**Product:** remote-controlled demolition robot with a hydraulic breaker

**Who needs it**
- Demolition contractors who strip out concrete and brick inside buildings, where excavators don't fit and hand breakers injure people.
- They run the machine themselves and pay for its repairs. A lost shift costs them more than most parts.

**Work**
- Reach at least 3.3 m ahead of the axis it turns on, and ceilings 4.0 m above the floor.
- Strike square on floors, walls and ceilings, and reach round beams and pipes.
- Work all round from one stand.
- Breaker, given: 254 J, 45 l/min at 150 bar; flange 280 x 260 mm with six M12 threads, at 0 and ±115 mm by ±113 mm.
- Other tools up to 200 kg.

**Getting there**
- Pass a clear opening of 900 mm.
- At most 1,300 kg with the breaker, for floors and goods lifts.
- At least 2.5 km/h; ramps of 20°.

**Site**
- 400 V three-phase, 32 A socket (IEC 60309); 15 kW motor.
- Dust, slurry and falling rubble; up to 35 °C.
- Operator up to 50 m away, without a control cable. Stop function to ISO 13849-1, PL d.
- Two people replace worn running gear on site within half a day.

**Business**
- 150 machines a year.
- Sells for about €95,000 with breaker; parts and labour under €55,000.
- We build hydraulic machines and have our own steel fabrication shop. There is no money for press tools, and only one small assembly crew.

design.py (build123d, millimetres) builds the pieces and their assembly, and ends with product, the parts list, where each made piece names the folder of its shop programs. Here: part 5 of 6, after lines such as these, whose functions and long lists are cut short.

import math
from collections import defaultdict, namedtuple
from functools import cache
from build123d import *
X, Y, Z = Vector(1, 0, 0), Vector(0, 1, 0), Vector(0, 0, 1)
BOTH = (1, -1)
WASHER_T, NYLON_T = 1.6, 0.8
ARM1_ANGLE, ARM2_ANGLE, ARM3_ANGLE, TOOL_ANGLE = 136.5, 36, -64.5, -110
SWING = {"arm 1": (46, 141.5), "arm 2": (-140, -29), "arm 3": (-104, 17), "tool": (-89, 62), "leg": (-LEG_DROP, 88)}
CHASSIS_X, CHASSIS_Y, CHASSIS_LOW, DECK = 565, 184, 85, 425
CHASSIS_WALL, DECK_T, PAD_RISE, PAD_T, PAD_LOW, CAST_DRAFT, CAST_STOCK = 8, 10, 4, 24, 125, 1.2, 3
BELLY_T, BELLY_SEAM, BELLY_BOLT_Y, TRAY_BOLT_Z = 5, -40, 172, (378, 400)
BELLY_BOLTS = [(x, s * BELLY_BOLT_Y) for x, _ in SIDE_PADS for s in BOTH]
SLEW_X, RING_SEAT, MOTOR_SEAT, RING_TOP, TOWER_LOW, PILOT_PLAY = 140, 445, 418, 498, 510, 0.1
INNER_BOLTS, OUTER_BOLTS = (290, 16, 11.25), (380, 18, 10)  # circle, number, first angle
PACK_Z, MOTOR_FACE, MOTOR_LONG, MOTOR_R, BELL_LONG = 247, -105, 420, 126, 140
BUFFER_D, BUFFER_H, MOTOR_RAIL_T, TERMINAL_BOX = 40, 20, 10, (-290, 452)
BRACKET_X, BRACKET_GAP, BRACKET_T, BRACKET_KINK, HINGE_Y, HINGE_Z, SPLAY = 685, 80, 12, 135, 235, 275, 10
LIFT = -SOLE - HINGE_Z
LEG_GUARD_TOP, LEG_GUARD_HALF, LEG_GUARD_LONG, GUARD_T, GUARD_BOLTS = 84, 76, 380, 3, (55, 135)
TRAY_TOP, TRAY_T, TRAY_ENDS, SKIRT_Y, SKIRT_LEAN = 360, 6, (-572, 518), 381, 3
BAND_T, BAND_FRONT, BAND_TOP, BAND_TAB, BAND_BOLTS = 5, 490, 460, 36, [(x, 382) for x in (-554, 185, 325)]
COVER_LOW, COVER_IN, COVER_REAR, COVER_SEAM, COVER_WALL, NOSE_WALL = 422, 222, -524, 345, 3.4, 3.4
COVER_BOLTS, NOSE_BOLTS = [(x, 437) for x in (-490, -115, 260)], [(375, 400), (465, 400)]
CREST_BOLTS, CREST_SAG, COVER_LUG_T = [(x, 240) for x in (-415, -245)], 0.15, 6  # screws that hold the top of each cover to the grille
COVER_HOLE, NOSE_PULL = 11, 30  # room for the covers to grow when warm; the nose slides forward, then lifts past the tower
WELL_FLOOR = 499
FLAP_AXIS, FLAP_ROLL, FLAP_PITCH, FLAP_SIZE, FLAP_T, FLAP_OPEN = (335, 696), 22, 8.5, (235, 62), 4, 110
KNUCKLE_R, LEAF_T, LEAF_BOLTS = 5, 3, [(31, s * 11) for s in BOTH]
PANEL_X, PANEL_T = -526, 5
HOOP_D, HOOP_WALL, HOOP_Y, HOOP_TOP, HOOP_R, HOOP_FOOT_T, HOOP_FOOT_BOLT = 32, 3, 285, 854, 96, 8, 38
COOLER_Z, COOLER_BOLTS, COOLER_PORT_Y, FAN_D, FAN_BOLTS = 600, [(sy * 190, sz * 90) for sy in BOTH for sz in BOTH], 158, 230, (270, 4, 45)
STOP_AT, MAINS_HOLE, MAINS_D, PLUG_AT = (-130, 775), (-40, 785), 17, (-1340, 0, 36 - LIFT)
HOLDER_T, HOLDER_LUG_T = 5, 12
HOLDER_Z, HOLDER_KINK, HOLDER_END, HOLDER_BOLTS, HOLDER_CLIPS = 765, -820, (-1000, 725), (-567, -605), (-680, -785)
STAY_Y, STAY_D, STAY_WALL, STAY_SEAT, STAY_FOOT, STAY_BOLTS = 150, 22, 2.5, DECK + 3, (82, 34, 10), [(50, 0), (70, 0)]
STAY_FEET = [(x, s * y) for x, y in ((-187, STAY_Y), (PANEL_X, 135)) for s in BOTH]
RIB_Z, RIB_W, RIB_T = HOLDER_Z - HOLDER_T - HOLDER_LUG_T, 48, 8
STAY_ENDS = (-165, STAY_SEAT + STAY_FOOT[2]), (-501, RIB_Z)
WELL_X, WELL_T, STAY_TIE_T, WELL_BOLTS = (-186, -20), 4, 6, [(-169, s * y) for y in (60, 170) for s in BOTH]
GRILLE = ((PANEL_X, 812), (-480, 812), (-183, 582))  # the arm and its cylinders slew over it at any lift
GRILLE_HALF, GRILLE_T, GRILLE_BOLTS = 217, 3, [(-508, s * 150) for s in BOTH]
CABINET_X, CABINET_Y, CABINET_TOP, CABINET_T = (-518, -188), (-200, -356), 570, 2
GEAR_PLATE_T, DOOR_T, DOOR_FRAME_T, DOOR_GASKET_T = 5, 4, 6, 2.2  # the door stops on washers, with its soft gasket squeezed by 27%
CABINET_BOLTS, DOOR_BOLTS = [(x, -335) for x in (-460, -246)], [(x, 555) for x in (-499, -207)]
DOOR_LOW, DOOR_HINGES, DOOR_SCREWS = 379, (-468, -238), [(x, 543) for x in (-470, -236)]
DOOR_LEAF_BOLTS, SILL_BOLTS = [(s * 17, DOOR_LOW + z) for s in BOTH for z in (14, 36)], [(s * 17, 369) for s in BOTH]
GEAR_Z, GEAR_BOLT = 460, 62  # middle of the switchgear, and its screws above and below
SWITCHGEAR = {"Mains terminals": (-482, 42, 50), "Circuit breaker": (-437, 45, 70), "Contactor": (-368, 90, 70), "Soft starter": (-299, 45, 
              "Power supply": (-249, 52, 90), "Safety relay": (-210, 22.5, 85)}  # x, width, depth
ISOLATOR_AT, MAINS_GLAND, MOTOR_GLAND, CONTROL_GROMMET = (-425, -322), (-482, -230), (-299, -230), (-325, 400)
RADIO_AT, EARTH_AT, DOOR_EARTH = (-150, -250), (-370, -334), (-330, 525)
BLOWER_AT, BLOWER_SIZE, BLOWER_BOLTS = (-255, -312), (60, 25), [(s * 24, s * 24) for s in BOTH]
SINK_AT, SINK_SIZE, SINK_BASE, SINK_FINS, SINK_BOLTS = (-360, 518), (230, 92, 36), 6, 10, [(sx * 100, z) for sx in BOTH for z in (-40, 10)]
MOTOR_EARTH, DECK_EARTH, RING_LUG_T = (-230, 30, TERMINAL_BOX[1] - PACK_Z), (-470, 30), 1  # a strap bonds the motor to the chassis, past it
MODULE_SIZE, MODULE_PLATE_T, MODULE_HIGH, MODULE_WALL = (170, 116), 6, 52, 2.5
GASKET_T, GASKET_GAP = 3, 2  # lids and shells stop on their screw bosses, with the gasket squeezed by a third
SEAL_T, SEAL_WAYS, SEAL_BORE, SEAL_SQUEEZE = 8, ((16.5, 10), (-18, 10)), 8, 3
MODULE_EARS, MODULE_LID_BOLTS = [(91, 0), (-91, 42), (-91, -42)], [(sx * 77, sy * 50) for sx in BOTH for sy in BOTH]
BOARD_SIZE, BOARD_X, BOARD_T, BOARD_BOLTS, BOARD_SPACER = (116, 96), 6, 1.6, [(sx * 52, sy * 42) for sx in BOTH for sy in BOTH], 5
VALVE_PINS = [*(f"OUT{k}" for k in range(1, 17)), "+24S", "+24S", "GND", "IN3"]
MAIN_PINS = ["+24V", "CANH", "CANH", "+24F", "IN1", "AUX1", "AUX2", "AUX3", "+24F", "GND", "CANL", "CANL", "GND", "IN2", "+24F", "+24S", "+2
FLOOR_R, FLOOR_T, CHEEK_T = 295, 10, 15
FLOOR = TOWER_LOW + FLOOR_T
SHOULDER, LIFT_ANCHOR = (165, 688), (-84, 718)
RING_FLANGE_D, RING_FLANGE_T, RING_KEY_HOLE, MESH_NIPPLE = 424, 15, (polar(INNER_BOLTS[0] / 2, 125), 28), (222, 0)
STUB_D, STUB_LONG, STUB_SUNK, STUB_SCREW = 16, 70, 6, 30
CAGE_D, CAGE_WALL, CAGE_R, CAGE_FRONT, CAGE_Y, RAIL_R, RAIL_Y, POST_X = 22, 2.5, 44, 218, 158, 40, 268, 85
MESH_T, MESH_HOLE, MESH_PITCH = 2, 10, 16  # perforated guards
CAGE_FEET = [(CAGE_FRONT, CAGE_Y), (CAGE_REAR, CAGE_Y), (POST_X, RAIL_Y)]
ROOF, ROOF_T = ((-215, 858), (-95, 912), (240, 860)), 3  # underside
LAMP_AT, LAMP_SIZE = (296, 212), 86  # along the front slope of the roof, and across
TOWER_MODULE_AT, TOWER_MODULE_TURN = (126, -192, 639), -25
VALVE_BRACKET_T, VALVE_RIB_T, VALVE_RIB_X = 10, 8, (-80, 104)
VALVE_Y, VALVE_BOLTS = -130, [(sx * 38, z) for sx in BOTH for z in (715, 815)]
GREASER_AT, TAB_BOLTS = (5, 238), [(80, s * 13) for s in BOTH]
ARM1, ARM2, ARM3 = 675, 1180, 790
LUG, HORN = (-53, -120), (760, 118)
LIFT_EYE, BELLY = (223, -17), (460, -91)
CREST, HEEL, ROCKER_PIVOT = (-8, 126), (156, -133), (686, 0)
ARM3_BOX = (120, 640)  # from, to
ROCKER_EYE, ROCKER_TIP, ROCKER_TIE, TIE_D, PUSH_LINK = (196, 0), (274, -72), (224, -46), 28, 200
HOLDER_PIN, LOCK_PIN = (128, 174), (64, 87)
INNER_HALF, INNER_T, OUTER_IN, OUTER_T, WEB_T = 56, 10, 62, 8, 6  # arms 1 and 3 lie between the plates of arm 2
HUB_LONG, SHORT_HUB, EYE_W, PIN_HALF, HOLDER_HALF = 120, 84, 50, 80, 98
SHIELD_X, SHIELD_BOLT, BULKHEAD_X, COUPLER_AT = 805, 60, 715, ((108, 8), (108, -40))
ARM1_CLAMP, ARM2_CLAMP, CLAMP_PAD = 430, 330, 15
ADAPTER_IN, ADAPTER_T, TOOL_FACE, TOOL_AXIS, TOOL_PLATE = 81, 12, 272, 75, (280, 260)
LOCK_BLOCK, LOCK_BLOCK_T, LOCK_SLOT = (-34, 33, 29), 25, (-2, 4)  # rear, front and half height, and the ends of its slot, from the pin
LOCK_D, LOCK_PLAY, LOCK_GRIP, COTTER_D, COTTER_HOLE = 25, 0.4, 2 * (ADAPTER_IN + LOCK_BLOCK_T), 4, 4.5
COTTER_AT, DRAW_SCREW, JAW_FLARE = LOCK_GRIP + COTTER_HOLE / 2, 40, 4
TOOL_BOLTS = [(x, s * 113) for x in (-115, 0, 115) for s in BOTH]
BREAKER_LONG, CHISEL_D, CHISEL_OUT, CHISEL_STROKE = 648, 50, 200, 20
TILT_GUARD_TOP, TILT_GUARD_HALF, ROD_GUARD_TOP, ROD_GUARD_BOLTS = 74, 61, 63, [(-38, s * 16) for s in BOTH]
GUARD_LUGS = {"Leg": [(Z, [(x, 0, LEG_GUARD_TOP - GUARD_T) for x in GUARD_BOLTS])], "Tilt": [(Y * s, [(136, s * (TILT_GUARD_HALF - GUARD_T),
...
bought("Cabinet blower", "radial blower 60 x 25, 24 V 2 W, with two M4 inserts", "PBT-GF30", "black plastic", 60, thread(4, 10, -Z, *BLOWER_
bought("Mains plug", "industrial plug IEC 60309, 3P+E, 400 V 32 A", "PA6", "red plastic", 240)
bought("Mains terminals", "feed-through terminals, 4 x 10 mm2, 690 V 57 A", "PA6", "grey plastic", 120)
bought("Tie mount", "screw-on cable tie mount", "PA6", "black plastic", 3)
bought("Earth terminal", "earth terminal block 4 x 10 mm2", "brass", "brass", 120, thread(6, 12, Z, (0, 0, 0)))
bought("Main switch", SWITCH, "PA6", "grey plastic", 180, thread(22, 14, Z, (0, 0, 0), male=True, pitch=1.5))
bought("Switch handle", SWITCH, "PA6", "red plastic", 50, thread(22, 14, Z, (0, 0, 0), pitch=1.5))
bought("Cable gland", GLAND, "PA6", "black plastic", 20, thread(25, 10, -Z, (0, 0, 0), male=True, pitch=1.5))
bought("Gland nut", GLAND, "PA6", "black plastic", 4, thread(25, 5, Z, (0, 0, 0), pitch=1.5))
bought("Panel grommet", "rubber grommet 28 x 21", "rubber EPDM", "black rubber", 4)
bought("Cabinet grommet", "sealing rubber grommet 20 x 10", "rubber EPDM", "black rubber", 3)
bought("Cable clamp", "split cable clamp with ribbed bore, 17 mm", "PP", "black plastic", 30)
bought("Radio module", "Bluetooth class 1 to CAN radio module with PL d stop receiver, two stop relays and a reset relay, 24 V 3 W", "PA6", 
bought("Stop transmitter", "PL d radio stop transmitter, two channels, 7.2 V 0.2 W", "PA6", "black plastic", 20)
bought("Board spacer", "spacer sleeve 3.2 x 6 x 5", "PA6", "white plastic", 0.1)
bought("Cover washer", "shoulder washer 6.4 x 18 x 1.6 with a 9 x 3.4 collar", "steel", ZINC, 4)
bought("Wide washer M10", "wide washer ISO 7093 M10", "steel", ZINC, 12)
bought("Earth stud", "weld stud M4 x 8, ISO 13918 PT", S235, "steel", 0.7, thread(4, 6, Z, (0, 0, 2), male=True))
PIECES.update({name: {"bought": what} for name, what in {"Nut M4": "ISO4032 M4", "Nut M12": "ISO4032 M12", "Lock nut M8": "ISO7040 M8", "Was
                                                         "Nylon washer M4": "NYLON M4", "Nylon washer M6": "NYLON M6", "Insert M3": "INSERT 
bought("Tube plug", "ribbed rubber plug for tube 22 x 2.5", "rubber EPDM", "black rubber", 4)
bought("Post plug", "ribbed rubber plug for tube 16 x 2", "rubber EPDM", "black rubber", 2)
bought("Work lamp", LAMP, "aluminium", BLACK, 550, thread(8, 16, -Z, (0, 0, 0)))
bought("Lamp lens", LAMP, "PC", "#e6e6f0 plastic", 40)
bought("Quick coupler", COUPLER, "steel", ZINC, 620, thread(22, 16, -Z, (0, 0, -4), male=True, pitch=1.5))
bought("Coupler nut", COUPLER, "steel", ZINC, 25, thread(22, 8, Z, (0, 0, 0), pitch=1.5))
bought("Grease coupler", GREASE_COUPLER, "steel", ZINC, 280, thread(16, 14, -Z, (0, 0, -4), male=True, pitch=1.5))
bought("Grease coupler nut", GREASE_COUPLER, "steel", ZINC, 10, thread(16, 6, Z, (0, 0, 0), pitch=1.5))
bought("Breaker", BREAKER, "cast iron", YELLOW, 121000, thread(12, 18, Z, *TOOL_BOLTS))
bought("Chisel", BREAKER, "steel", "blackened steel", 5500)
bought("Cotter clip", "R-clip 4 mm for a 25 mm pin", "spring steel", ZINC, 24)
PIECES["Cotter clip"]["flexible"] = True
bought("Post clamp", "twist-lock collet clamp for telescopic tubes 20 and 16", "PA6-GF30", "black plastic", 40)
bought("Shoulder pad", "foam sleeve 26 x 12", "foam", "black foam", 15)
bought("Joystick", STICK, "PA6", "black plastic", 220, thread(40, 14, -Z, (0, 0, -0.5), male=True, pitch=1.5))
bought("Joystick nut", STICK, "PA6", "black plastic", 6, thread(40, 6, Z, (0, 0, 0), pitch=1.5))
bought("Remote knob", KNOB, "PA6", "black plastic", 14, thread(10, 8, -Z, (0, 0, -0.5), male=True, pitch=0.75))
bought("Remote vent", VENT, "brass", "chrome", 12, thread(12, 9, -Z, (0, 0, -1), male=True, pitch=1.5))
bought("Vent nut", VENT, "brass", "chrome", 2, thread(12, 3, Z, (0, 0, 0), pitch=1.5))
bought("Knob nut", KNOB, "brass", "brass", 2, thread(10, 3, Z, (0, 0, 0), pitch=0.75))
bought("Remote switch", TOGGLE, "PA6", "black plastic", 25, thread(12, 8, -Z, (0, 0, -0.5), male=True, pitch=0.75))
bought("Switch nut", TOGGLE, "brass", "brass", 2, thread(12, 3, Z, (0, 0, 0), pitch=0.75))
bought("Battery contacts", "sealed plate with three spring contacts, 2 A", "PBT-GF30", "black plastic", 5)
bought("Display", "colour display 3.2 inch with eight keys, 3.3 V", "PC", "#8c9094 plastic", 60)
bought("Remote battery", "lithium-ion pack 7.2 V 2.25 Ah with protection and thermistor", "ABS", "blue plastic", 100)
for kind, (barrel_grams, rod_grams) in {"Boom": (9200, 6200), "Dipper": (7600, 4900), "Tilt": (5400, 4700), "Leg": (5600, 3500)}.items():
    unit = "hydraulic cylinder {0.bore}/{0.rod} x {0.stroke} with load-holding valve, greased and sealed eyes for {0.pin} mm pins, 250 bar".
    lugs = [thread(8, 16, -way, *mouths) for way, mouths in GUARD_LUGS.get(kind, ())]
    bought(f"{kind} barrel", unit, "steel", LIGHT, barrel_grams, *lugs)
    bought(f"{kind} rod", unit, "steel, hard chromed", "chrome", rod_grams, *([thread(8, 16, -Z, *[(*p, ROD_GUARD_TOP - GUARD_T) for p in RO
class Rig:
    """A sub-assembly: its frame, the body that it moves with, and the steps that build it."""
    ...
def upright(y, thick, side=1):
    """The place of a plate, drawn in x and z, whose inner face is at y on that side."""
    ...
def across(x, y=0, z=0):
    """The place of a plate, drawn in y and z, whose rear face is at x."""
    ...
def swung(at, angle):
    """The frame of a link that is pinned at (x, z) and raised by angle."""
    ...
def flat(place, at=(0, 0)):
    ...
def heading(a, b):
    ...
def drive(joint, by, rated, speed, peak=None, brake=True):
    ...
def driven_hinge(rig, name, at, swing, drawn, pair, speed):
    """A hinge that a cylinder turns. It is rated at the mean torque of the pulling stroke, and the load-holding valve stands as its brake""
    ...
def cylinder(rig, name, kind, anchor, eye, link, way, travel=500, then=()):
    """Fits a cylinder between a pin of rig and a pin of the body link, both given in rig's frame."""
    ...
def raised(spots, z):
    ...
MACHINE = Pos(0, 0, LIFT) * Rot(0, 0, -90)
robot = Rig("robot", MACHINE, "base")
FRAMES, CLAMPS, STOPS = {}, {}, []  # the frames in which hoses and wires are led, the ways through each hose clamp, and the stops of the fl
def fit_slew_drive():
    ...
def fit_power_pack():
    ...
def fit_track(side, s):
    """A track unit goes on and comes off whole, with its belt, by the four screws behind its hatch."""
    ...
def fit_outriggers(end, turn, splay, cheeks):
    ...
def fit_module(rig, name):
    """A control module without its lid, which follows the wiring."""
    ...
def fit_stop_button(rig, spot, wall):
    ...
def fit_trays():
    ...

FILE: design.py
def fit_cabinet():
    cabinet = Rig("cabinet", MACHINE, "base")
    shell = cabinet.put("Cabinet shell")
    wall = cabinet.at(on((0, CABINET_Y[0] - CABINET_T - GEAR_PLATE_T, 0), -Y))
    wall.put("Mounting plate", Pos(0, 0, -GEAR_PLATE_T), weld=shell)
    ends = [cabinet.put("Cabinet rear", across(CABINET_X[0] + 4), -X, weld=shell), cabinet.put("Cabinet front", across(CABINET_X[1] - 4 - CABINET_T), weld=shell)]
    frame = cabinet.put("Door frame", on((0, CABINET_Y[1] + WASHER_T + DOOR_FRAME_T, 0), -Y), weld=[shell, *ends])
    cabinet.put("Door gasket", on((0, CABINET_Y[1] + WASHER_T, 0), -Y), glue=frame)
    for at in (MAINS_GLAND, MOTOR_GLAND):
        cabinet.put("Cable gland", Pos(*at, CABINET_TOP), travel=30)
        cabinet.put("Gland nut", Pos(*at, CABINET_TOP - CABINET_T - 5), -Z, 20, [X * 20, -Y * 200])
    cabinet.put("Cabinet grommet", across(CABINET_X[1] - 4 - CABINET_T, *CONTROL_GROMMET), travel=30)
    for name, aside in {"Mains terminals": 40, "Safety relay": -40, "Circuit breaker": 0, "Contactor": 0, "Soft starter": 0, "Power supply": 0}.items():
        x = SWITCHGEAR[name][0]
        wall.put(name, Pos(x, GEAR_Z), travel=10, then=[X * aside] * bool(aside) + [Z * 300])
        wall.screws("ISO4762", 4, 8, Z, *[(x, GEAR_Z + s * GEAR_BOLT, 4) for s in BOTH])
    cabinet.put("Main switch", Pos(*ISOLATOR_AT, CABINET_TOP - CABINET_T), -Z, 32, [-Y * 200])
    cabinet.put("Switch handle", Pos(*ISOLATOR_AT, CABINET_TOP), travel=50)
    cabinet.put("Cabinet blower", Pos(*BLOWER_AT, CABINET_TOP - CABINET_T), -Z, 25, [-Y * 200])
    cabinet.smalls("Nylon washer M4", Z, *raised(around(BLOWER_AT, BLOWER_BOLTS), CABINET_TOP))
    cabinet.screws("ISO7380", 4, 12, Z, *raised(around(BLOWER_AT, BLOWER_BOLTS), CABINET_TOP + NYLON_T))
    cabinet.put("Heat sink", Pos(SINK_AT[0], CABINET_Y[0], SINK_AT[1]), Y, 40)  # on thermal paste
    cabinet.screws("ISO4762", 4, 12, Y, *[(x, CABINET_Y[0] + SINK_BASE, z) for x, z in around(SINK_AT, SINK_BOLTS)])
    robot.mount(cabinet, Z, 300)
    robot.screws("ISO4017", 6, 8, Z, *raised(CABINET_BOLTS, TRAY_TOP + CABINET_T), then=[Z * 110, -Y * 100])
    robot.put("Earth terminal", Pos(*EARTH_AT, TRAY_TOP + CABINET_T), Z, 110, [-Y * 100])  # on bare metal; its screw bonds cabinet and frame
    robot.screws("ISO7380", 6, 16, -Z, (*EARTH_AT, TRAY_TOP - TRAY_T))


def fit_rear_frame():
    rear = Rig("rear frame", MACHINE, "base")
    hoop = rear.put("Hoop", Pos(HOOP_X, 0, 0))
    for s in BOTH:
        rear.put("Hoop foot", Pos(HOOP_X, s * HOOP_Y, TRAY_TOP), -Z, weld=hoop)
    panel = rear.put("Rear panel", across(PANEL_X - PANEL_T), weld=hoop)
    rear.put("Holder lug", Pos(0, 0, HOLDER_Z - HOLDER_T - HOLDER_LUG_T), -X, weld=panel)
    for _, y in GRILLE_BOLTS:
        rear.put("Grille lug", Pos(0, y, GRILLE[0][1] - GRILLE_T - 6), X, weld=panel)
    rib = rear.put("Panel rib", Pos(PANEL_X, 0, RIB_Z), X, weld=panel)
    (x, z), stays = STAY_ENDS[0], []
    for s in BOTH:
        stays.append(rear.put("Stay", Pos(x, s * STAY_Y, z) * Rot(0, -stay_mitre(), 0), -Z, 40, weld=rib))
    rear.put("Stay tie", Pos(0, 0, WELL_FLOOR - STAY_TIE_T), X, 80, weld=stays)
    for at, owner in zip(STAY_FEET, [*stays, panel, panel]):
        rear.put("Stay foot", Pos(*at, STAY_SEAT), -Z, 40, weld=owner)
    rear.at(across(PANEL_X)).tie_mounts("panel", 60)
    rear.put("Oil cooler", on((PANEL_X - PANEL_T, 0, COOLER_Z), -X))
    rear.screws("ISO7380", 5, 10, -X, *[(PANEL_X - PANEL_T - 4, y, COOLER_Z + z) for y, z in COOLER_BOLTS])
    fan = rear.unit("Fan frame", "Fan rotor", "fan", across(PANEL_X, 0, COOLER_Z), X, 130, then=[Z * 350])
    rear.screws("ISO7380", 5, 10, X, *[(PANEL_X + 4, *p) for p in circle_of(*FAN_BOLTS, (0, COOLER_Z))])
    rear.hinge("fan", "fan", (PANEL_X, 0, COOLER_Z), X)
    drive("fan", fan, 0.18, 16800, 0.4, False)
    fit_stop_button(rear, on((PANEL_X - PANEL_T, *STOP_AT), -X), PANEL_T)
    rear.put("Panel grommet", across(PANEL_X - PANEL_T, *MAINS_HOLE), travel=30)
    rear.put("Cable holder", way=-X)
    rear.screws("ISO7380", 8, 16, Z, *[(x, 0, HOLDER_Z) for x in HOLDER_BOLTS])
    for x in HOLDER_CLIPS:
        rear.put("Cable clamp", Pos(x, 0, HOLDER_Z))
        rear.screws("ISO4762", 5, 40, Z, *[(x, s * 16, HOLDER_Z + 34) for s in BOTH])
    robot.mount(rear, Z, 350)
    feet = [(HOOP_X, s * HOOP_Y + t * HOOP_FOOT_BOLT) for s in BOTH for t in BOTH]
    robot.screws("ISO4762", 8, 25, Z, *raised(feet, TRAY_TOP + HOOP_FOOT_T))
    robot.smalls("Lock nut M8", -Z, *raised(feet, TRAY_TOP - TRAY_T))
    for x, y in STAY_FEET:
        under_stay = [X * 70, Y * -math.copysign(50, y)] * (x == PANEL_X)
        robot.screws("ISO4762", 8, 25, Z, *raised(around((x, y), STAY_BOLTS), STAY_SEAT + STAY_FOOT[2]), then=[*under_stay, Z * 450])
    robot.at(Pos(0, 0, DECK)).tie_mounts("deck")
    robot.put("Mains plug", on(PLUG_AT, X), Z)


def fit_tower():
    tower = FRAMES["tower"] = Rig("tower", MACHINE * Pos(SLEW_X, 0, 0), "tower")
    floor = tower.put("Tower floor", Pos(0, 0, TOWER_LOW))
    cheeks = [tower.put("Tower cheek", upright(OUTER_IN, CHEEK_T, s), Z, weld=floor) for s in BOTH]
    tower.put("Tower brace", across(105), weld=[floor, *cheeks])
    tower.bosses("Frame", 40, SHOULDER, OUTER_IN, PIN_HALF, cheeks)
    tower.bosses("Frame", 40, LIFT_ANCHOR, EYE_W // 2 + 1, PIN_HALF, cheeks)
    ribs = [tower.put(name, across(x), -Y, 40, weld=cheeks[1]) for name, x in zip(("Valve tie", "Valve gusset"), VALVE_RIB_X)]
    tower.put("Valve bracket", on((0, VALVE_SPAN[0], 0), -Y), Z, weld=[floor, *ribs])
    module = on(TOWER_MODULE_AT, polar(1, TOWER_MODULE_TURN), Z)
    tower.put("Module bracket", module * Pos(0, 0, -6), Z, 400, weld=floor)
    tower.put("Ring flange", on((0, 0, TOWER_LOW), -Z), travel=40, weld=floor)
    for x, y in CAGE_FEET:
        for s in BOTH:
            tower.put("Cage stub", Pos(x, s * y, FLOOR), travel=40, weld=floor)  # welded from below
    tower.put("Tower skirt", Pos(0, 0, FLOOR), -X, weld=floor)
    tower.at(Pos(0, 0, FLOOR)).tie_mounts("tower")
    tower.put("Grease nipple", Pos(*MESH_NIPPLE, FLOOR), travel=20)  # over the teeth of the pinion
    tower.put("Floor plug", Pos(*RING_KEY_HOLE[0], FLOOR), travel=20, press=floor)
    seat = robot.at(frame=tower.frame, body="tower")
    seat.mount(tower, Z, 450)
    seat.screws("ISO4017", 12, 40, Z, *raised(circle_of(*OUTER_BOLTS), FLOOR))
    seat.put("Torque tab", Pos(0, 0, FLOOR), travel=450)
    seat.screws("ISO4017", 8, 16, Z, *raised(TAB_BOLTS, FLOOR + 6))
    seat.put("Grease pump", Pos(*GREASER_AT, FLOOR))
    seat.screws("ISO4017", 6, 12, Z, *raised(around(GREASER_AT, FOOT_BOLTS), FLOOR + 5))
    valves = Rig("arm valves", tower.frame, "tower")  # takes its hoses on the bench
    valves.put("Arm valve block", Pos(0, VALVE_Y, 0))
    seat.mount(valves, -Y, 300)
    seat.screws("ISO4762", 8, 25, Y, *[(x, VALVE_SPAN[0], z) for x, z in VALVE_BOLTS], then=[Z * 300])
    fit_module(seat.at(module), "tower module")
    for side, s in (("Left", 1), ("Right", -1)):
        cage = Rig(side.lower() + " cage", tower.frame, "tower")
        hoop = cage.put("Cage hoop", Pos(0, s * CAGE_Y, 0))
        roof = cage.put(side + " roof", weld=hoop)
        rail = cage.put("Lamp rail", Pos(0, s * RAIL_Y, 0), Y * s, weld=roof)
        stand = cage.put("Cage post", Pos(POST_X, s * RAIL_Y, FLOOR), Y * s, weld=rail)
        for guard in ["Lamp guard"] + ["Valve guard"] * (s < 0):
            cage.put(guard, upright(RAIL_Y - MESH_T / 2, MESH_T, s), Y * s, 40, weld=[rail, stand])
        cage.put("Tube plug", Pos(0, s * RAIL_Y, 0) * on(lamp_rail_path() @ 0, -roof_plane(1).x_dir), travel=14, then=[Y * s * 60], press=rail)
        lamp = cage.at(roof_plane(1).location * Pos(LAMP_AT[0], s * LAMP_AT[1]))
        lamp.unit("Work lamp", "Lamp lens", "tower", Location(), X, shift=across(24, 0, -LAMP_SIZE / 2 - 12))
        lamp.screws("ISO7380", 8, 16, Z, (0, 0, ROOF_T))
        seat.mount(cage, Z, 450)
        for x, y in CAGE_FEET:
            seat.screws("ISO7380", 6, 16, X, (x + CAGE_D / 2, s * y, FLOOR + STUB_SCREW), then=[Y * -s * 40, Z * 450] if x < 0 else [Y * s * 250])
    return seat


def weld_arm(arm, side, inner, thick, webs):
    """The box of an arm: one side plate, the webs (name, x, z) and the other side plate."""
    first = arm.put(side, upright(inner, thick))
    strips = [arm.put(name, Pos(x, 0, z), -Y, weld=first) for name, x, z in webs]
    return [first, arm.put(side, upright(inner, thick, -1), -Y, weld=strips)]


def fit_hose_clamp(name, clamp, stack, screw, then=()):
    top = clamp.jaws(name, stack, then)
    clamp.put("Clamp plate", Pos(0, 0, top), travel=20, then=then)
    clamp.screws("ISO4762", 6, screw, Z, *raised(CLAMP_BOLTS, top + CLAMP_PLATE_T), then=then)


def clamp_arm_hoses():
    for name, at in (("arm 1", (ARM1_CLAMP, INNER_HALF + CLAMP_PAD, 0)), ("arm 2", (ARM2_CLAMP, OUTER_IN + OUTER_T, -10))):
        fit_hose_clamp(name, robot.at(on(at, Y), name, FRAMES[name].frame), ARM_STACK, 90)


def fit_arm(tower):
    eye, inner = EYE_W // 2 + 1, INNER_HALF - INNER_T
    shoulder, elbow, wrist = swung(SHOULDER, ARM1_ANGLE), swung((ARM1, 0), ARM2_ANGLE - ARM1_ANGLE), swung((ARM2, 0), ARM3_ANGLE - ARM2_ANGLE)

    arm = FRAMES["arm 1"] = Rig("arm 1", tower.frame * shoulder, "arm 1")
    sides = weld_arm(arm, "First arm side", inner, INNER_T, [("First arm web", 50, 44), ("First arm web", 50, -44 - WEB_T)])
    hubs = [arm.hub(40, at, sides, nipple) for at, nipple in (((0, 0), -X), ((ARM1, 0), X))]
    for at in (LUG, HORN):
        arm.bosses("Arm", 40, at, eye, OUTER_IN, sides)
    arm.put("Clamp pad", on((ARM1_CLAMP, INNER_HALF, 0), Y), weld=sides[0])
    for hub in hubs:
        arm.bushes(40, hub)
    tower.mount(arm, Z, 500)
    tower.pin(40, SHOULDER, PIN_HALF)
    first = tower.at(shoulder, "arm 1")
    _, pair = cylinder(tower, "arm 1", "Boom", LIFT_ANCHOR, flat(shoulder, HORN), "arm 1", Z, 80, [X * 600])
    tower.pin(40, LIFT_ANCHOR, PIN_HALF, beyond=250)
    first.pin(40, HORN, OUTER_IN)
    driven_hinge(tower, "arm 1", SHOULDER, SWING["arm 1"], ARM1_ANGLE, pair, 25)  # lifts 9.6 kN m at full reach

    arm = FRAMES["arm 2"] = Rig("arm 2", first.frame * elbow, "arm 2")
    face = OUTER_IN + OUTER_T
    sides = weld_arm(arm, "Second arm side", OUTER_IN, OUTER_T, [("Second arm top", 90, 40), ("Second arm floor", 345, -35)])
    for s, side in zip(BOTH, sides):
        arm.put("Eye doubler", upright(OUTER_IN - CHEEK_T, CHEEK_T, s), -Z, weld=side)
    arm.bosses("Arm", 40, (0, 0), OUTER_IN, PIN_HALF, sides)
    arm.bosses("Arm", 40, LIFT_EYE, eye, PIN_HALF, sides)
    arm.bosses("Arm", 35, BELLY, eye, PIN_HALF, sides)
    arm.bosses("Arm", 35, (ARM2, 0), OUTER_IN, PIN_HALF, sides)
    for s, side in zip(BOTH, sides):
        arm.put("Tail doubler", upright(face, OUTER_T, s), Y * s, weld=side)
        arm.put("Nose doubler", Pos(ARM2, 0, 0) * upright(face, 5, s), Y * s, weld=side)
        arm.put("Coupler bracket", on((BULKHEAD_X - 4 - 4 * s, 0, 0), X * s, Y * s), Y * s, weld=side)
    for s in BOTH:
        shield = arm.at(Pos(SHIELD_X, s * face, 0) * Rot(0, 0, 90 - 90 * s))
        shield.put("Coupler shield")
        shield.screws("ISO4017", 6, 10, Y, *[(t * SHIELD_BOLT, GUARD_T, 22) for t in BOTH], then=[Y * 100])
    for coupler, nut, sides, (y, z) in (("Quick coupler", "Coupler nut", BOTH, COUPLER_AT[0]), ("Grease coupler", "Grease coupler nut", [-1], COUPLER_AT[1])):
        for s in sides:
            arm.put(coupler, across(BULKHEAD_X, s * y, z))
            arm.put(nut, on((BULKHEAD_X - 8, s * y, z), -X), travel=100)
    first.mount(arm, X, 400)
    second = first.at(elbow, "arm 2")
    second.pin(40, (0, 0), PIN_HALF)
    _, pair = cylinder(first, "arm 2", "Boom", LUG, flat(elbow, LIFT_EYE), "arm 2", -Z, 50, [Vector(-200, 0, -120), Y * 400])
    first.pin(40, LUG, OUTER_IN)
    second.pin(40, LIFT_EYE, PIN_HALF)
    driven_hinge(first, "arm 2", (ARM1, 0), SWING["arm 2"], ARM2_ANGLE - ARM1_ANGLE, pair, 25)  # lifts 9.4 kN m at the least

    arm = FRAMES["arm 3"] = Rig("arm 3", second.frame * wrist, "arm 3")
    sides = weld_arm(arm, "Third arm side", inner, INNER_T, [("Third arm top", ARM3_BOX[0], 31), ("Third arm floor", ARM3_BOX[0], -31 - WEB_T)])
    hubs = [arm.hub(35, at, sides, -Z) for at in ((0, 0), ROCKER_PIVOT, (ARM3, 0))]
    for at in (CREST, HEEL):
        arm.bosses("Arm", 35, at, eye, OUTER_IN, sides)
    for hub in hubs:
        arm.bushes(35, hub)
    second.mount(arm, X, 400)
    second.pin(35, (ARM2, 0), PIN_HALF)
    third = second.at(wrist, "arm 3")
    _, pair = cylinder(second, "arm 3", "Dipper", BELLY, flat(wrist, HEEL), "arm 3", -Z, 200)
    second.pin(35, BELLY, PIN_HALF)
    third.pin(35, HEEL, OUTER_IN)
    driven_hinge(second, "arm 3", (ARM2, 0), SWING["arm 3"], ARM3_ANGLE - ARM2_ANGLE, pair, 35)  # lifts 5.2 kN m at the least
    return third


def fit_tool(third):
    tool = swung((ARM3, 0), TOOL_ANGLE - ARM3_ANGLE)
    pin = flat(tool, HOLDER_PIN)
    crank, reach = math.hypot(*ROCKER_TIP), math.dist(ROCKER_PIVOT, pin)
    opening = math.degrees(math.acos((crank ** 2 + reach ** 2 - PUSH_LINK ** 2) / (2 * crank * reach)))
    rocker = swung(ROCKER_PIVOT, heading(ROCKER_PIVOT, pin) + opening - heading((0, 0), ROCKER_TIP))
    tip = flat(rocker, ROCKER_TIP)

    rockers = third.at(rocker, "rocker")
    link = Rig("rocker", rockers.frame, "rocker")
    tie = link.put("Rocker tie", on((ROCKER_TIE[0], -OUTER_IN, ROCKER_TIE[1]), Y))
    blades = [link.put("Rocker", upright(OUTER_IN, CHEEK_T, s), Y * s, weld=tie) for s in BOTH]
    for at in ((0, 0), ROCKER_EYE, ROCKER_TIP):
        link.bosses("Arm", 35, at, OUTER_IN, PIN_HALF, blades)
    third.mount(link, Z, 300)
    rockers.pin(35, (0, 0), PIN_HALF)
    ram, pair = cylinder(third, "tool", "Tilt", CREST, flat(rocker, ROCKER_EYE), "rocker", Z)
    third.pin(35, CREST, OUTER_IN)
    rockers.pin(35, ROCKER_EYE, PIN_HALF)
    third.hinge("rocker", "rocker", (ROCKER_PIVOT[0], 0, 0), -Y)
    eye = ram.at(Pos(math.dist(CREST, flat(rocker, ROCKER_EYE)), 0, 0), "tool rod")
    eye.put("Rod guard", way=Vector(-1, 0, 1).normalized())
    eye.screws("ISO7380", 8, 16, Z, *raised(ROD_GUARD_BOLTS, ROD_GUARD_TOP))
    ram.put("Tilt guard")
    for way, lugs in GUARD_LUGS["Tilt"]:
        ram.screws("ISO7380", 8, 16, way, *[Vector(p) + way * GUARD_T for p in lugs])

    holder = Rig("tool holder", third.frame * tool, "tool")
    tube = holder.put("Holder tube", on((LOCK_PIN[0], -PIN_HALF, LOCK_PIN[1]), Y))
    cheeks = [holder.put("Holder cheek", upright(OUTER_IN, CHEEK_T, s), Y * s, weld=tube) for s in BOTH]
    holder.bosses("Frame", 35, (0, 0), OUTER_IN, HOLDER_HALF, cheeks)
    holder.bosses("Frame", 35, HOLDER_PIN, SHORT_HUB // 2 + 2, HOLDER_HALF, cheeks)
    third.mount(holder, X, 400)
    seat = third.at(tool, "tool")
    seat.pin(35, (0, 0), HOLDER_HALF)

    link = Rig("push link", third.frame * swung(tip, heading(tip, pin)), "push link")
    ends = (((0, 0), -X, HUB_LONG), ((PUSH_LINK, 0), X, SHORT_HUB))
    face = link.put("Push link face", Pos(0, 0, 20))
    sides = [link.put("Push link side", upright(24, 8, s), -Z, weld=face) for s in BOTH]
    link.put("Push link face", Pos(0, 0, -24), -Z, weld=sides)
    hubs = [link.hub(35, at, sides, nipple, long) for at, nipple, long in ends]
    for hub, (_, _, long) in zip(hubs, ends):
        link.bushes(35, hub, long)
    third.at(frame=link.frame).mount(link, Z, 300)
    rockers.pin(35, ROCKER_TIP, PIN_HALF)
    seat.pin(35, HOLDER_PIN, HOLDER_HALF)
    rockers.hinge("push link", "push link", (ROCKER_TIP[0], 0, ROCKER_TIP[1]), -Y)
    LOOPS.append({"between": ["push link", "tool"], "at": link.point(PUSH_LINK, 0, 0), "axis": link.way(Y)})
    driven_hinge(third, "tool", (ARM3, 0), SWING["tool"], TOOL_ANGLE - ARM3_ANGLE, pair, 50)  # lifts 1.6 kN m at the least
    JOINTS[-1]["after"] = {"arm 3": 45}  # no interlock: the operator keeps the breaker clear of the machine

    adapter = Rig("breaker", holder.frame, "tool")
    flange = FRAMES["breaker"] = adapter.at(on((TOOL_FACE, 0, TOOL_AXIS), X, Z))
    foot = flange.put("Adapter plate", Pos(0, 0, -ADAPTER_T))
    cheeks = [adapter.put("Adapter cheek", upright(ADAPTER_IN, ADAPTER_T, s), -X, weld=foot) for s in BOTH]
    for s, cheek in zip(BOTH, cheeks):
        adapter.put("Lock block", on((LOCK_PIN[0], s * ADAPTER_IN, LOCK_PIN[1]), Y * s), travel=40, weld=cheek)
    pair = flange.unit("Breaker", "Chisel", "chisel", Location(), Z, shift=Pos(0, 0, BREAKER_LONG))
    flange.screws("ISO4017", 12, 30, -Z, *raised(TOOL_BOLTS, -ADAPTER_T))
    JOINTS.append({"name": "chisel", "type": "slide", "on": "tool", "moves": "chisel", "at": flange.point(0, 0, BREAKER_LONG), "axis": flange.way(-Z), "range": [0, CHISEL_STROKE]})
    drive("chisel", pair, 12700, 1000, 12700, False)  # a blow of 254 J, as a steady force over the stroke
    seat.mount(adapter, X, 100)
    (x, z), sides = LOCK_PIN, [s * (ADAPTER_IN + LOCK_BLOCK_T / 2) for s in BOTH]
    pressed = x + LOCK_PLAY / 2
    lock = seat.put("Lock pin", on((pressed, LOCK_GRIP / 2, z), Y))
    seat.smalls("Nut M12", -X, *[(x + LOCK_BLOCK[0], y, z) for y in sides])
    seat.screws("ISO4017", 12, DRAW_SCREW, -X, *[(pressed - LOCK_D / 2 - DRAW_SCREW, y, z) for y in sides])
    seat.put("Cotter clip", on((pressed, LOCK_GRIP / 2 - COTTER_AT, z), -Y), -X, 60, clamp=lock)


def close_module(name):
    lid = robot.at(Pos(0, 0, MODULE_PLATE_T + GASKET_GAP), FRAMES[name].body, FRAMES[name].frame)
    lid.put("Module lid", travel=200)
    lid.screws("ISO4762", 4, 10, Z, *raised(MODULE_LID_BOLTS, 3), then=[Z * 150])


def close_base():
    belly = CHASSIS_LOW - BELLY_T
    fit_hose_clamp("ceiling", robot.at(on((*CEILING_CLAMP, DECK - DECK_T), -Z, -X)), LEG_STACK, 50, [-X * 100, Z * 350])
    fit_hose_clamp("deck", robot.at(on((*DECK_CLAMP, DECK), Z, -X)), LEG_STACK, 50, [-X * 80, Z * 450])
    for side, at in zip(("left", "right"), BELLY_CLAMPS):
        clamp, way_in = robot.at(on((*at, CHASSIS_LOW), Z, -X)), [-X * 60, -Z * 100]
        clamp.put("Clamp nut", Pos(0, 0, clamp.jaws(side + " track", TRACK_STACK, way_in)), travel=20, then=way_in)
        clamp.screws("ISO7380", 6, 30, -Z, *raised(CLAMP_BOLTS, -BELLY_T))
    robot.put("Belly hatch", Pos(0, 0, belly), -Z, 60)
    robot.screws("ISO4017", 8, 16, -Z, *raised(BELLY_BOLTS[4:], belly))
    close_module("base module")
    robot.put("Well plate", Pos(0, 0, WELL_FLOOR))
    hood = Rig("grille", MACHINE, "base")
    sheet = hood.put("Grille")
    for s in BOTH:
        for at in CREST_BOLTS:
            hood.put("Cover lug", on_crest(*at, s) * Pos(0, 0, -COVER_LUG_T - CREST_SAG), Y * s, 30, weld=sheet)
    robot.mount(hood, Z, 300)
    robot.screws("ISO7380", 6, 10, Z, *raised(GRILLE_BOLTS, GRILLE[0][1]))
    robot.screws("ISO7380", 6, 14, Z, *raised(WELL_BOLTS, WELL_FLOOR + WELL_T + GRILLE_T))


def close_cabinet():
    mouth = robot.at(on((0, CABINET_Y[1], 0), -Y))
    door = Rig("door", mouth.frame, "base")
    leaf = door.put("Cabinet door")
    door.put("Earth stud", on((*DOOR_EARTH, 0), -Z), weld=leaf)
    door.put("Nut M4", on((*DOOR_EARTH, -1.8), -Z), travel=20)  # over the ring terminal
    door.smalls("Nylon washer M4", Z, *raised(DOOR_SCREWS, DOOR_T))
    door.screws("ISO7380", 4, 8, Z, *raised(DOOR_SCREWS, DOOR_T + NYLON_T))
    mouth.smalls("Washer M6", Z, *raised(DOOR_BOLTS, -WASHER_T))
    mouth.mount(door, Z, 60)
    mouth.smalls("Door hinge", Z, *[(x, 0, DOOR_T) for x in DOOR_HINGES])
    for spots, long in ((DOOR_LEAF_BOLTS, 8), (SILL_BOLTS, 14)):
        mouth.screws("ISO7380", 4, long, Z, *raised(on_hinges(spots), DOOR_T + LEAF_T))
    mouth.smalls("Nylon washer M6", Z, *raised(DOOR_BOLTS, DOOR_T))
    mouth.screws("ISO7380", 6, 14, Z, *raised(DOOR_BOLTS, DOOR_T + WASHER_T))


def fit_bands():
    for s in BOTH:
        foot = Vector(0, s * SKIRT_Y, TRAY_TOP - TRAY_T) - skirt_way(s) * BAND_T * (s < 0)
        robot.put("Side band", on(foot, skirt_way(s) * -s), Y * s, 60)
        robot.screws("ISO7380", 8, 12, skirt_way(s), *[(x, s * skirt_y(z), z) for x, z in BAND_BOLTS])

def fit_flap(name, side):
    hinge = Rig(name, MACHINE * flap_hinge(side), "base")
    pair = hinge.unit("Hinge bracket", "Hinge leaf", name, Location(), Z)
    flap = hinge.at(FLAP_FACE, name)
    flap.put("Cover flap", on((0, 0, -FLAP_T * (side > 0)), Z * side), X, 60)
    flap.screws("ISO7380", 4, 8, Z, *raised(LEAF_BOLTS, LEAF_T))
    seat = robot.at(frame=hinge.frame)
    seat.mount(hinge, -X, 1, [Z * 100])
    seat.screws("ISO7380", 4, 8, -X, *[(KNUCKLE_R - LEAF_T, y, -x) for x, y in LEAF_BOLTS])
    seat.hinge(name, name, (0, 0, 0), -Y, (0, FLAP_OPEN))
    JOINTS[-1]["holds_by"] = pair
    STOPS.extend({"joint": name, "at": angle, "between": pair} for angle in (0, FLAP_OPEN))


def fit_covers():
    close_module("tower module")
    for side, s in (("Left", 1), ("Right", -1)):
        robot.put(side + " cover", way=Y * s)
        for wall, spots in ((COVER_WALL, COVER_BOLTS), (NOSE_WALL, NOSE_BOLTS)):
            faces = [Vector(x, s * skirt_y(z), z) + skirt_way(s) * wall for x, z in spots]
            robot.smalls("Cover washer", skirt_way(s), *faces)
            robot.screws("ISO7380", 6, 12, skirt_way(s), *[p + skirt_way(s) * WASHER_T for p in faces])
        for at, rise in zip(CREST_BOLTS, (0, CREST_SAG)):  # the crest is hollow under the front washer
            crest = robot.at(on_crest(*at, s) * Pos(0, 0, rise))
            crest.smalls("Cover washer", Z, (0, 0, COVER_WALL))
            crest.screws("ISO7380", 6, 12, Z, (0, 0, COVER_WALL + WASHER_T))
        fit_flap(side.lower() + " flap", s)


def build_carrier(frame):
    """The remote's shoulder support: a waist plate, a post whose height is set by a twist clamp, and a yoke."""
    carrier, axis = Rig("carrier", frame, "base"), frame * Pos(0, -WAIST_T / 2)
    (_, _, foot, collar), (d, _, sunk, top) = POSTS.values()
    waist = carrier.put("Waist plate")
    lower = carrier.at(frame=axis).put("Lower post", Pos(0, 0, foot), travel=60, weld=waist)
    clamp = carrier.at(frame=axis).put("Post clamp", Pos(0, 0, collar), travel=60, clamp=lower)
    yoke = Rig("yoke", axis, "base")
    upper = yoke.put("Upper post", Pos(0, 0, sunk), clamp=clamp)
    head = yoke.put("Yoke plate", on((0, -d / 2, YOKE_Z), -Y), travel=30, weld=upper)
    spots = [Pos(s * HOOK_X, -(d + SUPPORT_D) / 2 - WAIST_T, YOKE_Z) * Rot(0, s * HOOK_SPLAY, 0) for s in BOTH]
    for hook, spot in [(yoke.put("Shoulder hook", spot, -Y, weld=head), spot) for spot in spots]:
        yoke.steps.append({"put": [pad := yoke.place("Shoulder pad", spot)], "along": hook})
        JOINS.append([pad, hook, "glue"])
    yoke.put("Post plug", Pos(0, 0, top), travel=30, press=upper)
    carrier.mount(yoke, Z, 200)
    return carrier


def fit_remote():
    remote = Rig("remote", MACHINE * Pos(*REMOTE_AT, -LIFT) * Rot(0, 0, REMOTE_TURN), "base")
    tub = remote.put("Remote tub")
    remote.at(REMOTE_VENT).put("Remote vent", travel=20)
    remote.at(REMOTE_VENT).put("Vent nut", Pos(0, 0, -REMOTE_WALL - 3), -Z, 10, [-Y * 80])
    bay = remote.at(Pos(*BAY_AT))
    for p in BAY_BOLTS:
        bay.put("Insert M3", on((*p, BAY_SEAT), -Z), travel=20, press=tub)  # knurled, and set with heat
    bay.put("Battery contacts", Pos(0, 0, BAY_TOP), -Z, 50, glue=tub)
    remote.put("Remote gasket", Pos(0, 0, REMOTE_SPLIT), travel=20, glue=tub)
    remote.put("Remote board", Pos(0, REMOTE_BOARD_Y, REMOTE_BOARD_Z), travel=80)

    def tapping(d, long, way, heads):
        PIECES[name := f"Tapping screw {d}x{long}"] = {"bought": f"TAPPING {d}x{long}"}
        remote.step([remote.place(name, on(p, way)) for p in heads], way, 80)

    tapping(2.9, 9.5, Z, raised(around((0, REMOTE_BOARD_Y), REMOTE_BOARD_BOLTS), REMOTE_BOARD_Z + BOARD_T))
    remote.put("Stop transmitter", Pos(*TRANSMITTER_AT, REMOTE_WALL), travel=80, glue=tub)
    remote.mount(build_carrier(remote.frame * REMOTE_BACK), -Y, 60)
    inward = Plane(REMOTE_BACK).y_dir
    remote.screws("ISO7380", 4, 12, -inward, *support_holes(-WAIST_T))
    remote.smalls("Nylon washer M4", inward, *support_holes(REMOTE_WALL), travel=10, then=[Z * 80])
    remote.smalls("Nut M4", inward, *support_holes(REMOTE_WALL + NYLON_T), travel=10, then=[Z * 80])
    top = Rig("remote top", remote.frame * Pos(0, 0, GASKET_GAP), "base")
    shell = top.put("Remote top")
    for s in BOTH:
        top.put("Joystick", Pos(s * STICK_X, STICK_Y, REMOTE_TOP - PANEL_SUNK), travel=90)
        top.put("Joystick nut", Pos(s * STICK_X, STICK_Y, REMOTE_TOP - REMOTE_WALL - 6), -Z, 60)
    fit_stop_button(top, Pos(*REMOTE_STOP, CONSOLE_TOP), REMOTE_WALL)
    top.put("Remote switch", Pos(*REMOTE_SWITCH, CONSOLE_TOP), travel=140)
    top.put("Switch nut", Pos(*REMOTE_SWITCH, CONSOLE_TOP - REMOTE_WALL - 3), -Z, 60)
    for at in REMOTE_KNOBS:
        top.put("Remote knob", Pos(*at, CONSOLE_TOP), travel=140)
        top.put("Knob nut", Pos(*at, CONSOLE_TOP - REMOTE_WALL - 3), -Z, 60)
    top.put("Display", Pos(0, DISPLAY_Y, CONSOLE_TOP), travel=130, glue=shell)
    remote.mount(top, Z, 18, [Y * 10, Z * 60, Y * 250])
    remote.smalls("Nylon washer M4", -Z, *raised(REMOTE_BOLTS, REMOTE_SPLIT - REMOTE_WALL), travel=60)
    tapping(4.2, 16, -Z, raised(REMOTE_BOLTS, REMOTE_SPLIT - REMOTE_WALL - NYLON_T))
    bay.put("Remote battery", Pos(0, 0, BAY_SEAT), -Z, 40)
    bay.put("Battery lid", Pos(0, 0, BAY_SEAT - BAY_LID_T), -Z, 20)
    bay.screws("ISO7380", 3, 8, -Z, *raised(BAY_BOLTS, BAY_SEAT - BAY_LID_T))
    robot.mount(remote, X, 600)


fit_slew_drive()
fit_power_pack()
fit_trays()
fit_cabinet()
fit_rear_frame()
fit_track("left", 1)
fit_track("right", -1)
fit_outriggers("front", 0, SPLAY, ("Front inner cheek", "Front outer cheek"))
fit_outriggers("rear", 180, 0, ("Rear cheek", "Rear cheek"))
close_base()
close_cabinet()
fit_bands()
slewing = fit_tower()
robot.put("Nose cover", way=X, travel=NOSE_PULL, then=[Z * 200, X * 500])
fit_tool(fit_arm(slewing))
clamp_arm_hoses()
fit_covers()
fit_remote()


# ---------------------------------------------------------------- hoses
HARNESSES = []
# Unions that later pieces shut in, and the step after which their hoses go on
SHUT_IN = {"Track motor-1": "@left track unit", "Track motor-2": "@right track unit", "Track tensioner-1": "@left fork", "Track tensioner-2": "@right fork",
           "Oil cooler-1": "Oil cooler-1", "Accumulator-1": "Accumulator-1", "Swivel spindle-1": "@arm valves", "Arm valve block-1": "Arm valve block-1"}
turret, arm1, arm2, arm3 = (FRAMES[name] for name in ("tower", "arm 1", "arm 2", "arm 3"))


def harness(name, after, ends, runs, **more):
    HARNESSES.append({"name": name, "after": after, "ends": ends, "runs": runs, **more})


def hose(start, end, *course, **cover):
    """A hose between two unions (copy, number). Its course has rigs, points in the frame of the last rig, ways through clamps (name, number),
    and numbers: the slack that the stretch up to the next clamp or union needs for the joints' travel."""
    ends, holds, sizes, via, rig = {}, {}, [], [], robot
    for entry in (start, *course, end):
        if isinstance(entry, Rig):
            rig = entry
        elif isinstance(entry, int):
            slack = entry
        elif len(entry) == 3:
            points.append(rig.point(*entry))
        else:
            name = "abcd"[len(ends) + len(holds)]
            if entry[0] in CLAMPS:
                holds[name] = CLAMPS[entry[0]][entry[1]]
                at, way = holds[name]["at"], holds[name]["along"]
            else:
                owner = Rig.of(entry[0])
                d, out, seat = UNIONS[owner.name][entry[1]]
                at, way = owner.point(Vector(seat) + out * HOSES[d].long), owner.way(-out if via else out)
                ends[name] = {"on": entry[0], "by": "fitting", "at": at, "out": owner.way(out)}
                sizes.append(d)
            if via:
                laid = Edge.make_spline([Vector(p) for p in (*points, at)], [Vector(leaves), Vector(way)], scale=False)
                via += [round(laid.length + slack), *points[1:]]
            via.append(name)
            points, leaves, slack = [at], way, 0
    last = "Bracket lid-2" if Rig.of(start[0]).body == "base" else "Cotter clip-1"
    first = SHUT_IN.get(end[0]) or SHUT_IN.get(start[0]) or last
    for union in ends.values():
        union["after"] = SHUT_IN.get(union["on"], last)
    harness(f"Hose {sum(h['name'].startswith('Hose') for h in HARNESSES) + 1}", first, ends, [{"via": via, **cover}], holds=holds, cables=[{"kind": f"black hydraulic hose DN{HOSES[min(sizes)].bore}, SAE 100R19", "d": min(sizes), "from": "a", "to": name}])


# Supply and return
hose(("Pump-1", 0), ("Pressure filter-1", 0), (254, -151, 376))
hose(("Pressure filter-1", 1), ("Base valve block-1", 14), (219, 83, 391))
hose(("Pressure filter-1", 2), ("Hose union 19-1", 0), (297, -155, 381), (281, -97, 372))
hose(("Swivel spindle-1", 0), ("Arm valve block-1", 11), turret, (-157, 8, 581), (-195, -29, 586), (-208, -80, 592), (-195, -132, 597), (-157, -169, 602))
hose(("Swivel spindle-1", 1), ("Arm valve block-1", 10), turret, (-157, 8, 543), (-195, -29, 547), (-208, -80, 552), (-195, -132, 557), (-157, -169, 561))
hose(("Hose union 19-2", 0), ("Oil cooler-1", 1), (-76, 46, 402), (-231, 91, 432), (-350, 137, 547))
hose(("Base valve block-1", 15), ("Oil cooler-1", 0), (130, 97, 390), (-55, 62, 401), (-196, 100, 413), (-349, 146, 511))
hose(("Oil cooler-1", 2), ("Return filter-1", 0), (-385, -124, 620), (-352, -35, 612), (-409, 130, 626))
# Tracks, track tension and slew
hose(("Base valve block-1", 0), ("Track motor-1", 1), (299, 151, 350), (213, 108, 207), ("left track", 1), (-190, 148, 160), (-270, 148, 182))
hose(("Base valve block-1", 1), ("Track motor-1", 0), (291, 115, 351), (211, 85, 197), ("left track", 0), (-185, 131, 146), (-270, 145, 156))
hose(("Base valve block-1", 2), ("Track motor-2", 0), (326, 107, 321), (258, 16, 140), (169, -56, 101), ("right track", 0), (-190, -148, 160), (-270, -148, 182))
hose(("Base valve block-1", 3), ("Track motor-2", 1), (323, 147, 376), (239, 24, 144), (117, -67, 95), ("right track", 1), (-185, -131, 146), (-270, -145, 156))
hose(("Base valve block-1", 18), ("Track tensioner-1", 0), (262, 192, 366), (225, 184, 321), (91, 191, 268), (16, 200, 197))
hose(("Base valve block-1", 17), ("Accumulator-1", 1), (301, -12, 389), (382, -153, 377))
hose(("Track tensioner-2", 0), ("Accumulator-1", 0), (14, -202, 196), (81, -188, 264), (167, -196, 293), (340, -184, 334), (410, -198, 368))
hose(("Base valve block-1", 8), ("Hose union 12-2", 0), (398, 163, 359), (371, 103, 299))
hose(("Base valve block-1", 9), ("Hose union 12-1", 0), (412, 178, 383), (403, 111, 304))
# Outriggers
hose(("Base valve block-1", 4), ("Leg barrel-4", 0), (343, 78, 374), (264, -50, 380), (124, -106, 386), ("ceiling", 2), (-280, -83, 419), ("deck", 1), (-553, -47, 434), (-612, -14, 402), (-675, 41, 382), (-705, 230, 418))
hose(("Base valve block-1", 5), ("Leg barrel-4", 1), (206, -67, 405), ("ceiling", 0), (-160, -92, 411), ("deck", 3), (-563, -34, 441), (-658, 44, 385), (-678, 124, 397), (-672, 192, 420))
hose(("Base valve block-1", 6), ("Leg barrel-3", 1), (339, 67, 349), (236, -99, 340), (163, -132, 367), ("ceiling", 3), (-281, -103, 418), ("deck", 0), (-562, -61, 431), (-639, -27, 382), (-684, -55, 368), (-706, -208, 422))
hose(("Base valve block-1", 7), ("Leg barrel-3", 0), (180, -96, 403), ("ceiling", 1), (-177, -108, 411), ("deck", 2), (-577, -42, 438), (-654, -31, 389), (-689, -70, 383), (-675, -177, 420))
hose(("Base valve block-1", 10), ("Leg barrel-2", 0), (440, 183, 370), (450, 120, 350), (548, -5, 285), (649, -10, 320), (704, -92, 376), (715, -198, 428))
hose(("Base valve block-1", 11), ("Leg barrel-2", 1), (440, 183, 392), (450, 120, 375), (545, -4, 303), (642, -10, 340), (680, -95, 386), (681, -199, 427))
hose(("Base valve block-1", 12), ("Leg barrel-1", 1), (462, 183, 370), (470, 120, 350), (551, 13, 293), (649, 10, 320), (704, 94, 375), (715, 198, 424))
hose(("Base valve block-1", 13), ("Leg barrel-1", 0), (462, 183, 392), (470, 120, 375), (549, 15, 310), (640, 10, 340), (682, 96, 383), (683, 199, 427))
# Arm cylinders
hose(("Arm valve block-1", 0), ("Boom barrel-1", 0), turret, (-45, 69, 649), (-77, 105, 707), (-224, 132, 835), (-321, 110, 892))
hose(("Arm valve block-1", 1), ("Boom barrel-1", 1), 15, turret, (-38, 59, 673), (-94, 137, 797), (-238, 136, 884), (-330, 121, 915))
hose(("Arm valve block-1", 2), ("Boom barrel-2", 1), turret, (26, 105, 635), (108, 150, 671), (200, 130, 805), (161, 145, 942), (66, 132, 967))
hose(("Arm valve block-1", 3), ("Boom barrel-2", 0), turret, (32, 125, 671), (146, 172, 723), (212, 138, 815), (195, 149, 915), (110, 152, 949))
hose(("Arm valve block-1", 4), ("Dipper barrel-1", 1), turret, (65, 108, 647), (157, 136, 742), (146, 104, 861), arm1, (256, 95, -80), ("arm 1", 2), (644, 119, 7), arm2, (105, 120, 18), ("arm 2", 2), (539, 91, -62))
hose(("Arm valve block-1", 5), ("Dipper barrel-1", 0), turret, (69, 115, 679), (157, 144, 764), (149, 118, 863), arm1, (306, 114, -48), ("arm 1", 4), (645, 143, 0), arm2, (103, 147, 18), ("arm 2", 4), (549, 103, -54))
hose(("Arm valve block-1", 6), ("Tilt barrel-1", 1), turret, (61, 81, 641), (136, 122, 705), (163, 91, 823), (87, 91, 890), arm1, (303, 105, -32), ("arm 1", 3), (649, 131, 16), arm2, (107, 132, 27), ("arm 2", 3), (490, 52, 7), (641, -14, 5), (1056, -15, 5), (1166, -18, 54), (1312, -14, 46))
hose(("Arm valve block-1", 7), ("Tilt barrel-1", 0), turret, (83, 96, 674), (147, 131, 764), (129, 120, 855), arm1, (347, 120, -6), ("arm 1", 5), (652, 159, 11), arm2, (105, 158, 27), ("arm 2", 5), (526, 66, 1), (660, 18, -7), (1056, 15, 5), (1166, 18, 54), (1312, 15, 47))
# Oil and grease for the tool
hose(("Arm valve block-1", 8), ("Quick coupler-2", 0), turret, (89, 76, 657), (111, 100, 687), (147, 105, 816), arm1, (200, 99, -71), (249, 96, -31), ("arm 1", 1), (647, 105, 15), arm2, (108, 112, 39), ("arm 2", 1), (404, 80, 15), (534, -59, 4))
hose(("Arm valve block-1", 9), ("Quick coupler-1", 0), turret, (73, 86, 687), (105, 134, 738), (150, 140, 818), (120, 128, 893), arm1, (294, 133, -49), ("arm 1", 6), arm2, (20, 140, -131), (22, 140, -20), (113, 139, 38), (222, 139, 11), ("arm 2", 6))
hose(("Grease pump-1", 0), ("Grease coupler-1", 0), turret, (169, 168, 636), (118, 149, 842), arm1, (225, 113, -57), ("arm 1", 0), (648, 94, -9), arm2, (135, 114, 28), ("arm 2", 0), (426, 68, 1), (484, -74, -3))
hose(("Quick coupler-1", 1), ("Breaker-1", 1), arm2, (1144, 164, -125), arm3, (455, 308, 111), (782, 395, 136), (986, 325, -62), (883, 294, -263), (881, 173, -350), cover="spiral")
hose(("Quick coupler-2", 1), ("Breaker-1", 0), arm2, (1082, -149, -59), arm3, (430, -343, 115), (716, -414, 146), (932, -293, -87), (869, -259, -260), (909, -139, -345), cover="spiral")
hose(("Grease coupler-1", 1), ("Breaker-1", 2), arm2, (945, -123, -79), (823, -209, -275), (586, -254, -359), (364, -329, -546), arm3, (829, -383, -568), (885, -287, -398), (913, -83, -330))
# Load signals of the two valve blocks, and the pump's leak oil
hose(("Swivel spindle-1", 2), ("Arm valve block-1", 12), turret, (-161, -36, 568), (-190, -112, 575), (-158, -184, 580))
hose(("Pump-1", 1), ("Hose union 10-1", 0), (319, -39, 188), (329, -89, 237), (297, -130, 284), (241, -151, 323), (177, -143, 353))
hose(("Base valve block-1", 16), ("Pump-1", 2), (259, 147, 359), (313, 90, 277), (314, 30, 181))
hose(("Pump-1", 3), ("Leak oil union-1", 0), (-59, -26, 407), (-171, -9, 443), (-275, 44, 465))


# ---------------------------------------------------------------- wiring
PHASES, MOTOR_AMPS = (("L1", "brown"), ("L2", "black"), ("L3", "grey")), 28
POWER_CABLE = {"kind": "4x6 rubber cable H07RN-F", "d": MAINS_D, "from": "a", "to": "b",
               "cores": [*([net, str(k), str(k), colour, MOTOR_AMPS] for k, (net, colour) in enumerate(PHASES, 1)), ["PE", "4", "4", "green-yellow", 0]]}


def end(copy, by, at, out, row=X, **more):
    """Where wires end on a copy, in its own frame."""
    rig = Rig.of(copy)
    return {"on": copy, "by": by, "at": rig.point(*at), "out": rig.way(out), "row": rig.way(row), **more}


def terminals(name, side, depth=28, x=0):
    """A row of screw terminals on top of (1) or under (-1) a unit, at a depth from the cabinet's back."""
    return end(name + "-1", "ferrule", (x, side * 52, depth - GEAR_PLATE_T), Y * side, pitch=10)


def hold(kind, copy, at, along=X):
    rig = Rig.of(copy)
    return {kind: copy, "at": rig.point(*at), "along": rig.way(along)}


def ties(d, *numbers):
    return {f"t{n}": hold("tie", f"Tie mount-{n}", (0, 15, 8 + d / 2)) for n in numbers}


def breakout(rig, at, along):
    return {"at": rig.point(*at), "along": rig.way(along)}


def run(rig, *via, **more):
    return {"via": [rig.point(*entry) if isinstance(entry, tuple) else entry for entry in via], **more}


def link(name, a, b, wires, amps, *via):
    """Wires that are dressed by hand between two units in the cabinet."""
    harness(name, "Switch handle-1", {"a": a, "b": b}, [run(robot, "a", *via, "b", dressed=True)], wires=[[net, f"a.{k}", f"b.{k}", f"6 mm2 {colour} 600 V", amps] for k, (net, colour) in enumerate(wires, 1)])


def wire_mains():
    earth = [("PE", "green-yellow")]
    switch = lambda x: end("Main switch-1", "ferrule", (x, 0, -55), -Z, Y, pitch=10)
    bar = lambda x, z: end("Earth terminal-1", "ferrule", (x, 0, z), X * math.copysign(1, x), Z)
    harness("Mains", "Mains plug-1", {"a": end("Mains plug-1", "mould", (0, 0, 0), Z), "b": terminals("Mains terminals", 1)},
            [run(robot, "a", 1190, (-1190, 0, 60), (-1160, 0, 380), (-1130, 0, 650), (-990, 0, 752), "c2", 105, "c1", 525, (PANEL_X, *MAINS_HOLE), (-448, -110, 745), (-472, -215, 675), "g", 61, "b")], cables=[POWER_CABLE],
            holds={"g": hold("by", "Cable gland-1", (0, 0, 8), Z), **{f"c{k}": hold("by", f"Cable clamp-{k}", (0, 0, 20)) for k in (1, 2)}})
    link("Switch feed", terminals("Mains terminals", -1, 40), switch(-15), PHASES, MOTOR_AMPS, (-478, -275, 378), (-452, -315, 430))
    link("Breaker feed", switch(15), terminals("Circuit breaker", -1, 40), PHASES, MOTOR_AMPS, (-418, -315, 420), (-433, -278, 378))
    link("Contactor feed", terminals("Circuit breaker", 1), terminals("Contactor", 1, x=-11), PHASES, MOTOR_AMPS, (-408, -230, 552))
    link("Starter feed", terminals("Contactor", -1, 50, 11), terminals("Soft starter", -1, 50), PHASES, MOTOR_AMPS, (-328, -252, 372))
    link("Supply feed", terminals("Circuit breaker", 1, 58), terminals("Power supply", 1, 58), PHASES, 0.6, (-407, -260, 548), (-280, -260, 548))
    link("Earth", end("Mains terminals-1", "ferrule", (0, -30, 50), Z), bar(-16, 36), earth, 0, (-486, -305, 420), (-460, -336, 398))
    link("Supply earth", bar(16, 33), terminals("Power supply", -1, 40), earth, 0, (-290, -325, 376), (-255, -275, 372))
    harness("Door earth", "Mains plug-1", {"a": end("Earth terminal-1", "ferrule", (0, 0, 48), Z), "b": end("Earth stud-1", "ring M4", (0, 0, 1), -X, Z)},
            [run(robot, "a", 185, (-385, -340, 455), (-392, -340, 505), "b")], wires=[["PE", "a.1", "b.1", "4 mm2 green-yellow flex", 0]])
    harness("Motor", "Mains plug-1", {"a": {"by": "strip", **breakout(robot, (*MOTOR_GLAND, CABINET_TOP - 14), Z)}, "starter": terminals("Soft starter", 1), "earth": bar(16, 42),
                                      "b": end("Motor-1", "lead", (TERMINAL_BOX[0] - MOTOR_FACE, -20, TERMINAL_BOX[1] - PACK_Z), Z)},
            [run(robot, "a", 23, "g", 415, (-325, -160, 666), (-312, -70, 615), "b"), run(robot, "starter", "a", dressed=True), run(robot, "earth", (-318, -325, 410), (-318, -305, 500), (-312, -270, 530), "a", dressed=True)],
            cables=[POWER_CABLE], holds={"g": hold("by", "Cable gland-2", (0, 0, 8), Z)},
            wires=[*([net, f"starter.{k}", f"a.{k}", f"6 mm2 {colour} 600 V", MOTOR_AMPS] for k, (net, colour) in enumerate(PHASES, 1)), ["PE", "earth.1", "a.4", "6 mm2 green-yellow 600 V", 0]])
    harness("Motor bond", "@power pack", {"a": end("Motor-1", "ring M6", MOTOR_EARTH, -X, Z), "b": end("Chassis-1", "ring M6", (*DECK_EARTH, DECK), X, Z)},
            [run(robot, "a", 135, (-400, 55, 452), "b")], wires=[["PE", "a.1", "b.1", "6 mm2 green-yellow flex", 0]])


def from_module(*wires):
    """Wires from the main plug of a module: pin, other end, amps."""
    colour = lambda net: {"+24V": "red", "+24F": "red", "+24S": "red", "GND": "black", "CANH": "violet", "CANL": "blue"}.get(net, "white")
    return [[MAIN_PINS[pin - 1], f"module.{pin}", other, f"AWG{18 if amps > 2 else 20} {colour(MAIN_PINS[pin - 1])}", amps] for pin, other, amps in wires]


def to_valves(*pins):
    return [[VALVE_PINS[pin - 1], f"module.{pin}", f"valves.{k}", "AWG20 " + ("white" if pin < 17 else "red"), 0.6 if pin < 17 else 1.2] for k, pin in enumerate(pins, 1)]


def sealed(module, plug):
    """Where the bundle of a plug leaves its module."""
    return {"s": hold("by", f"Harness seal-{module}", (*SEAL_WAYS[plug - 1], SEAL_T / 2), -Z)}
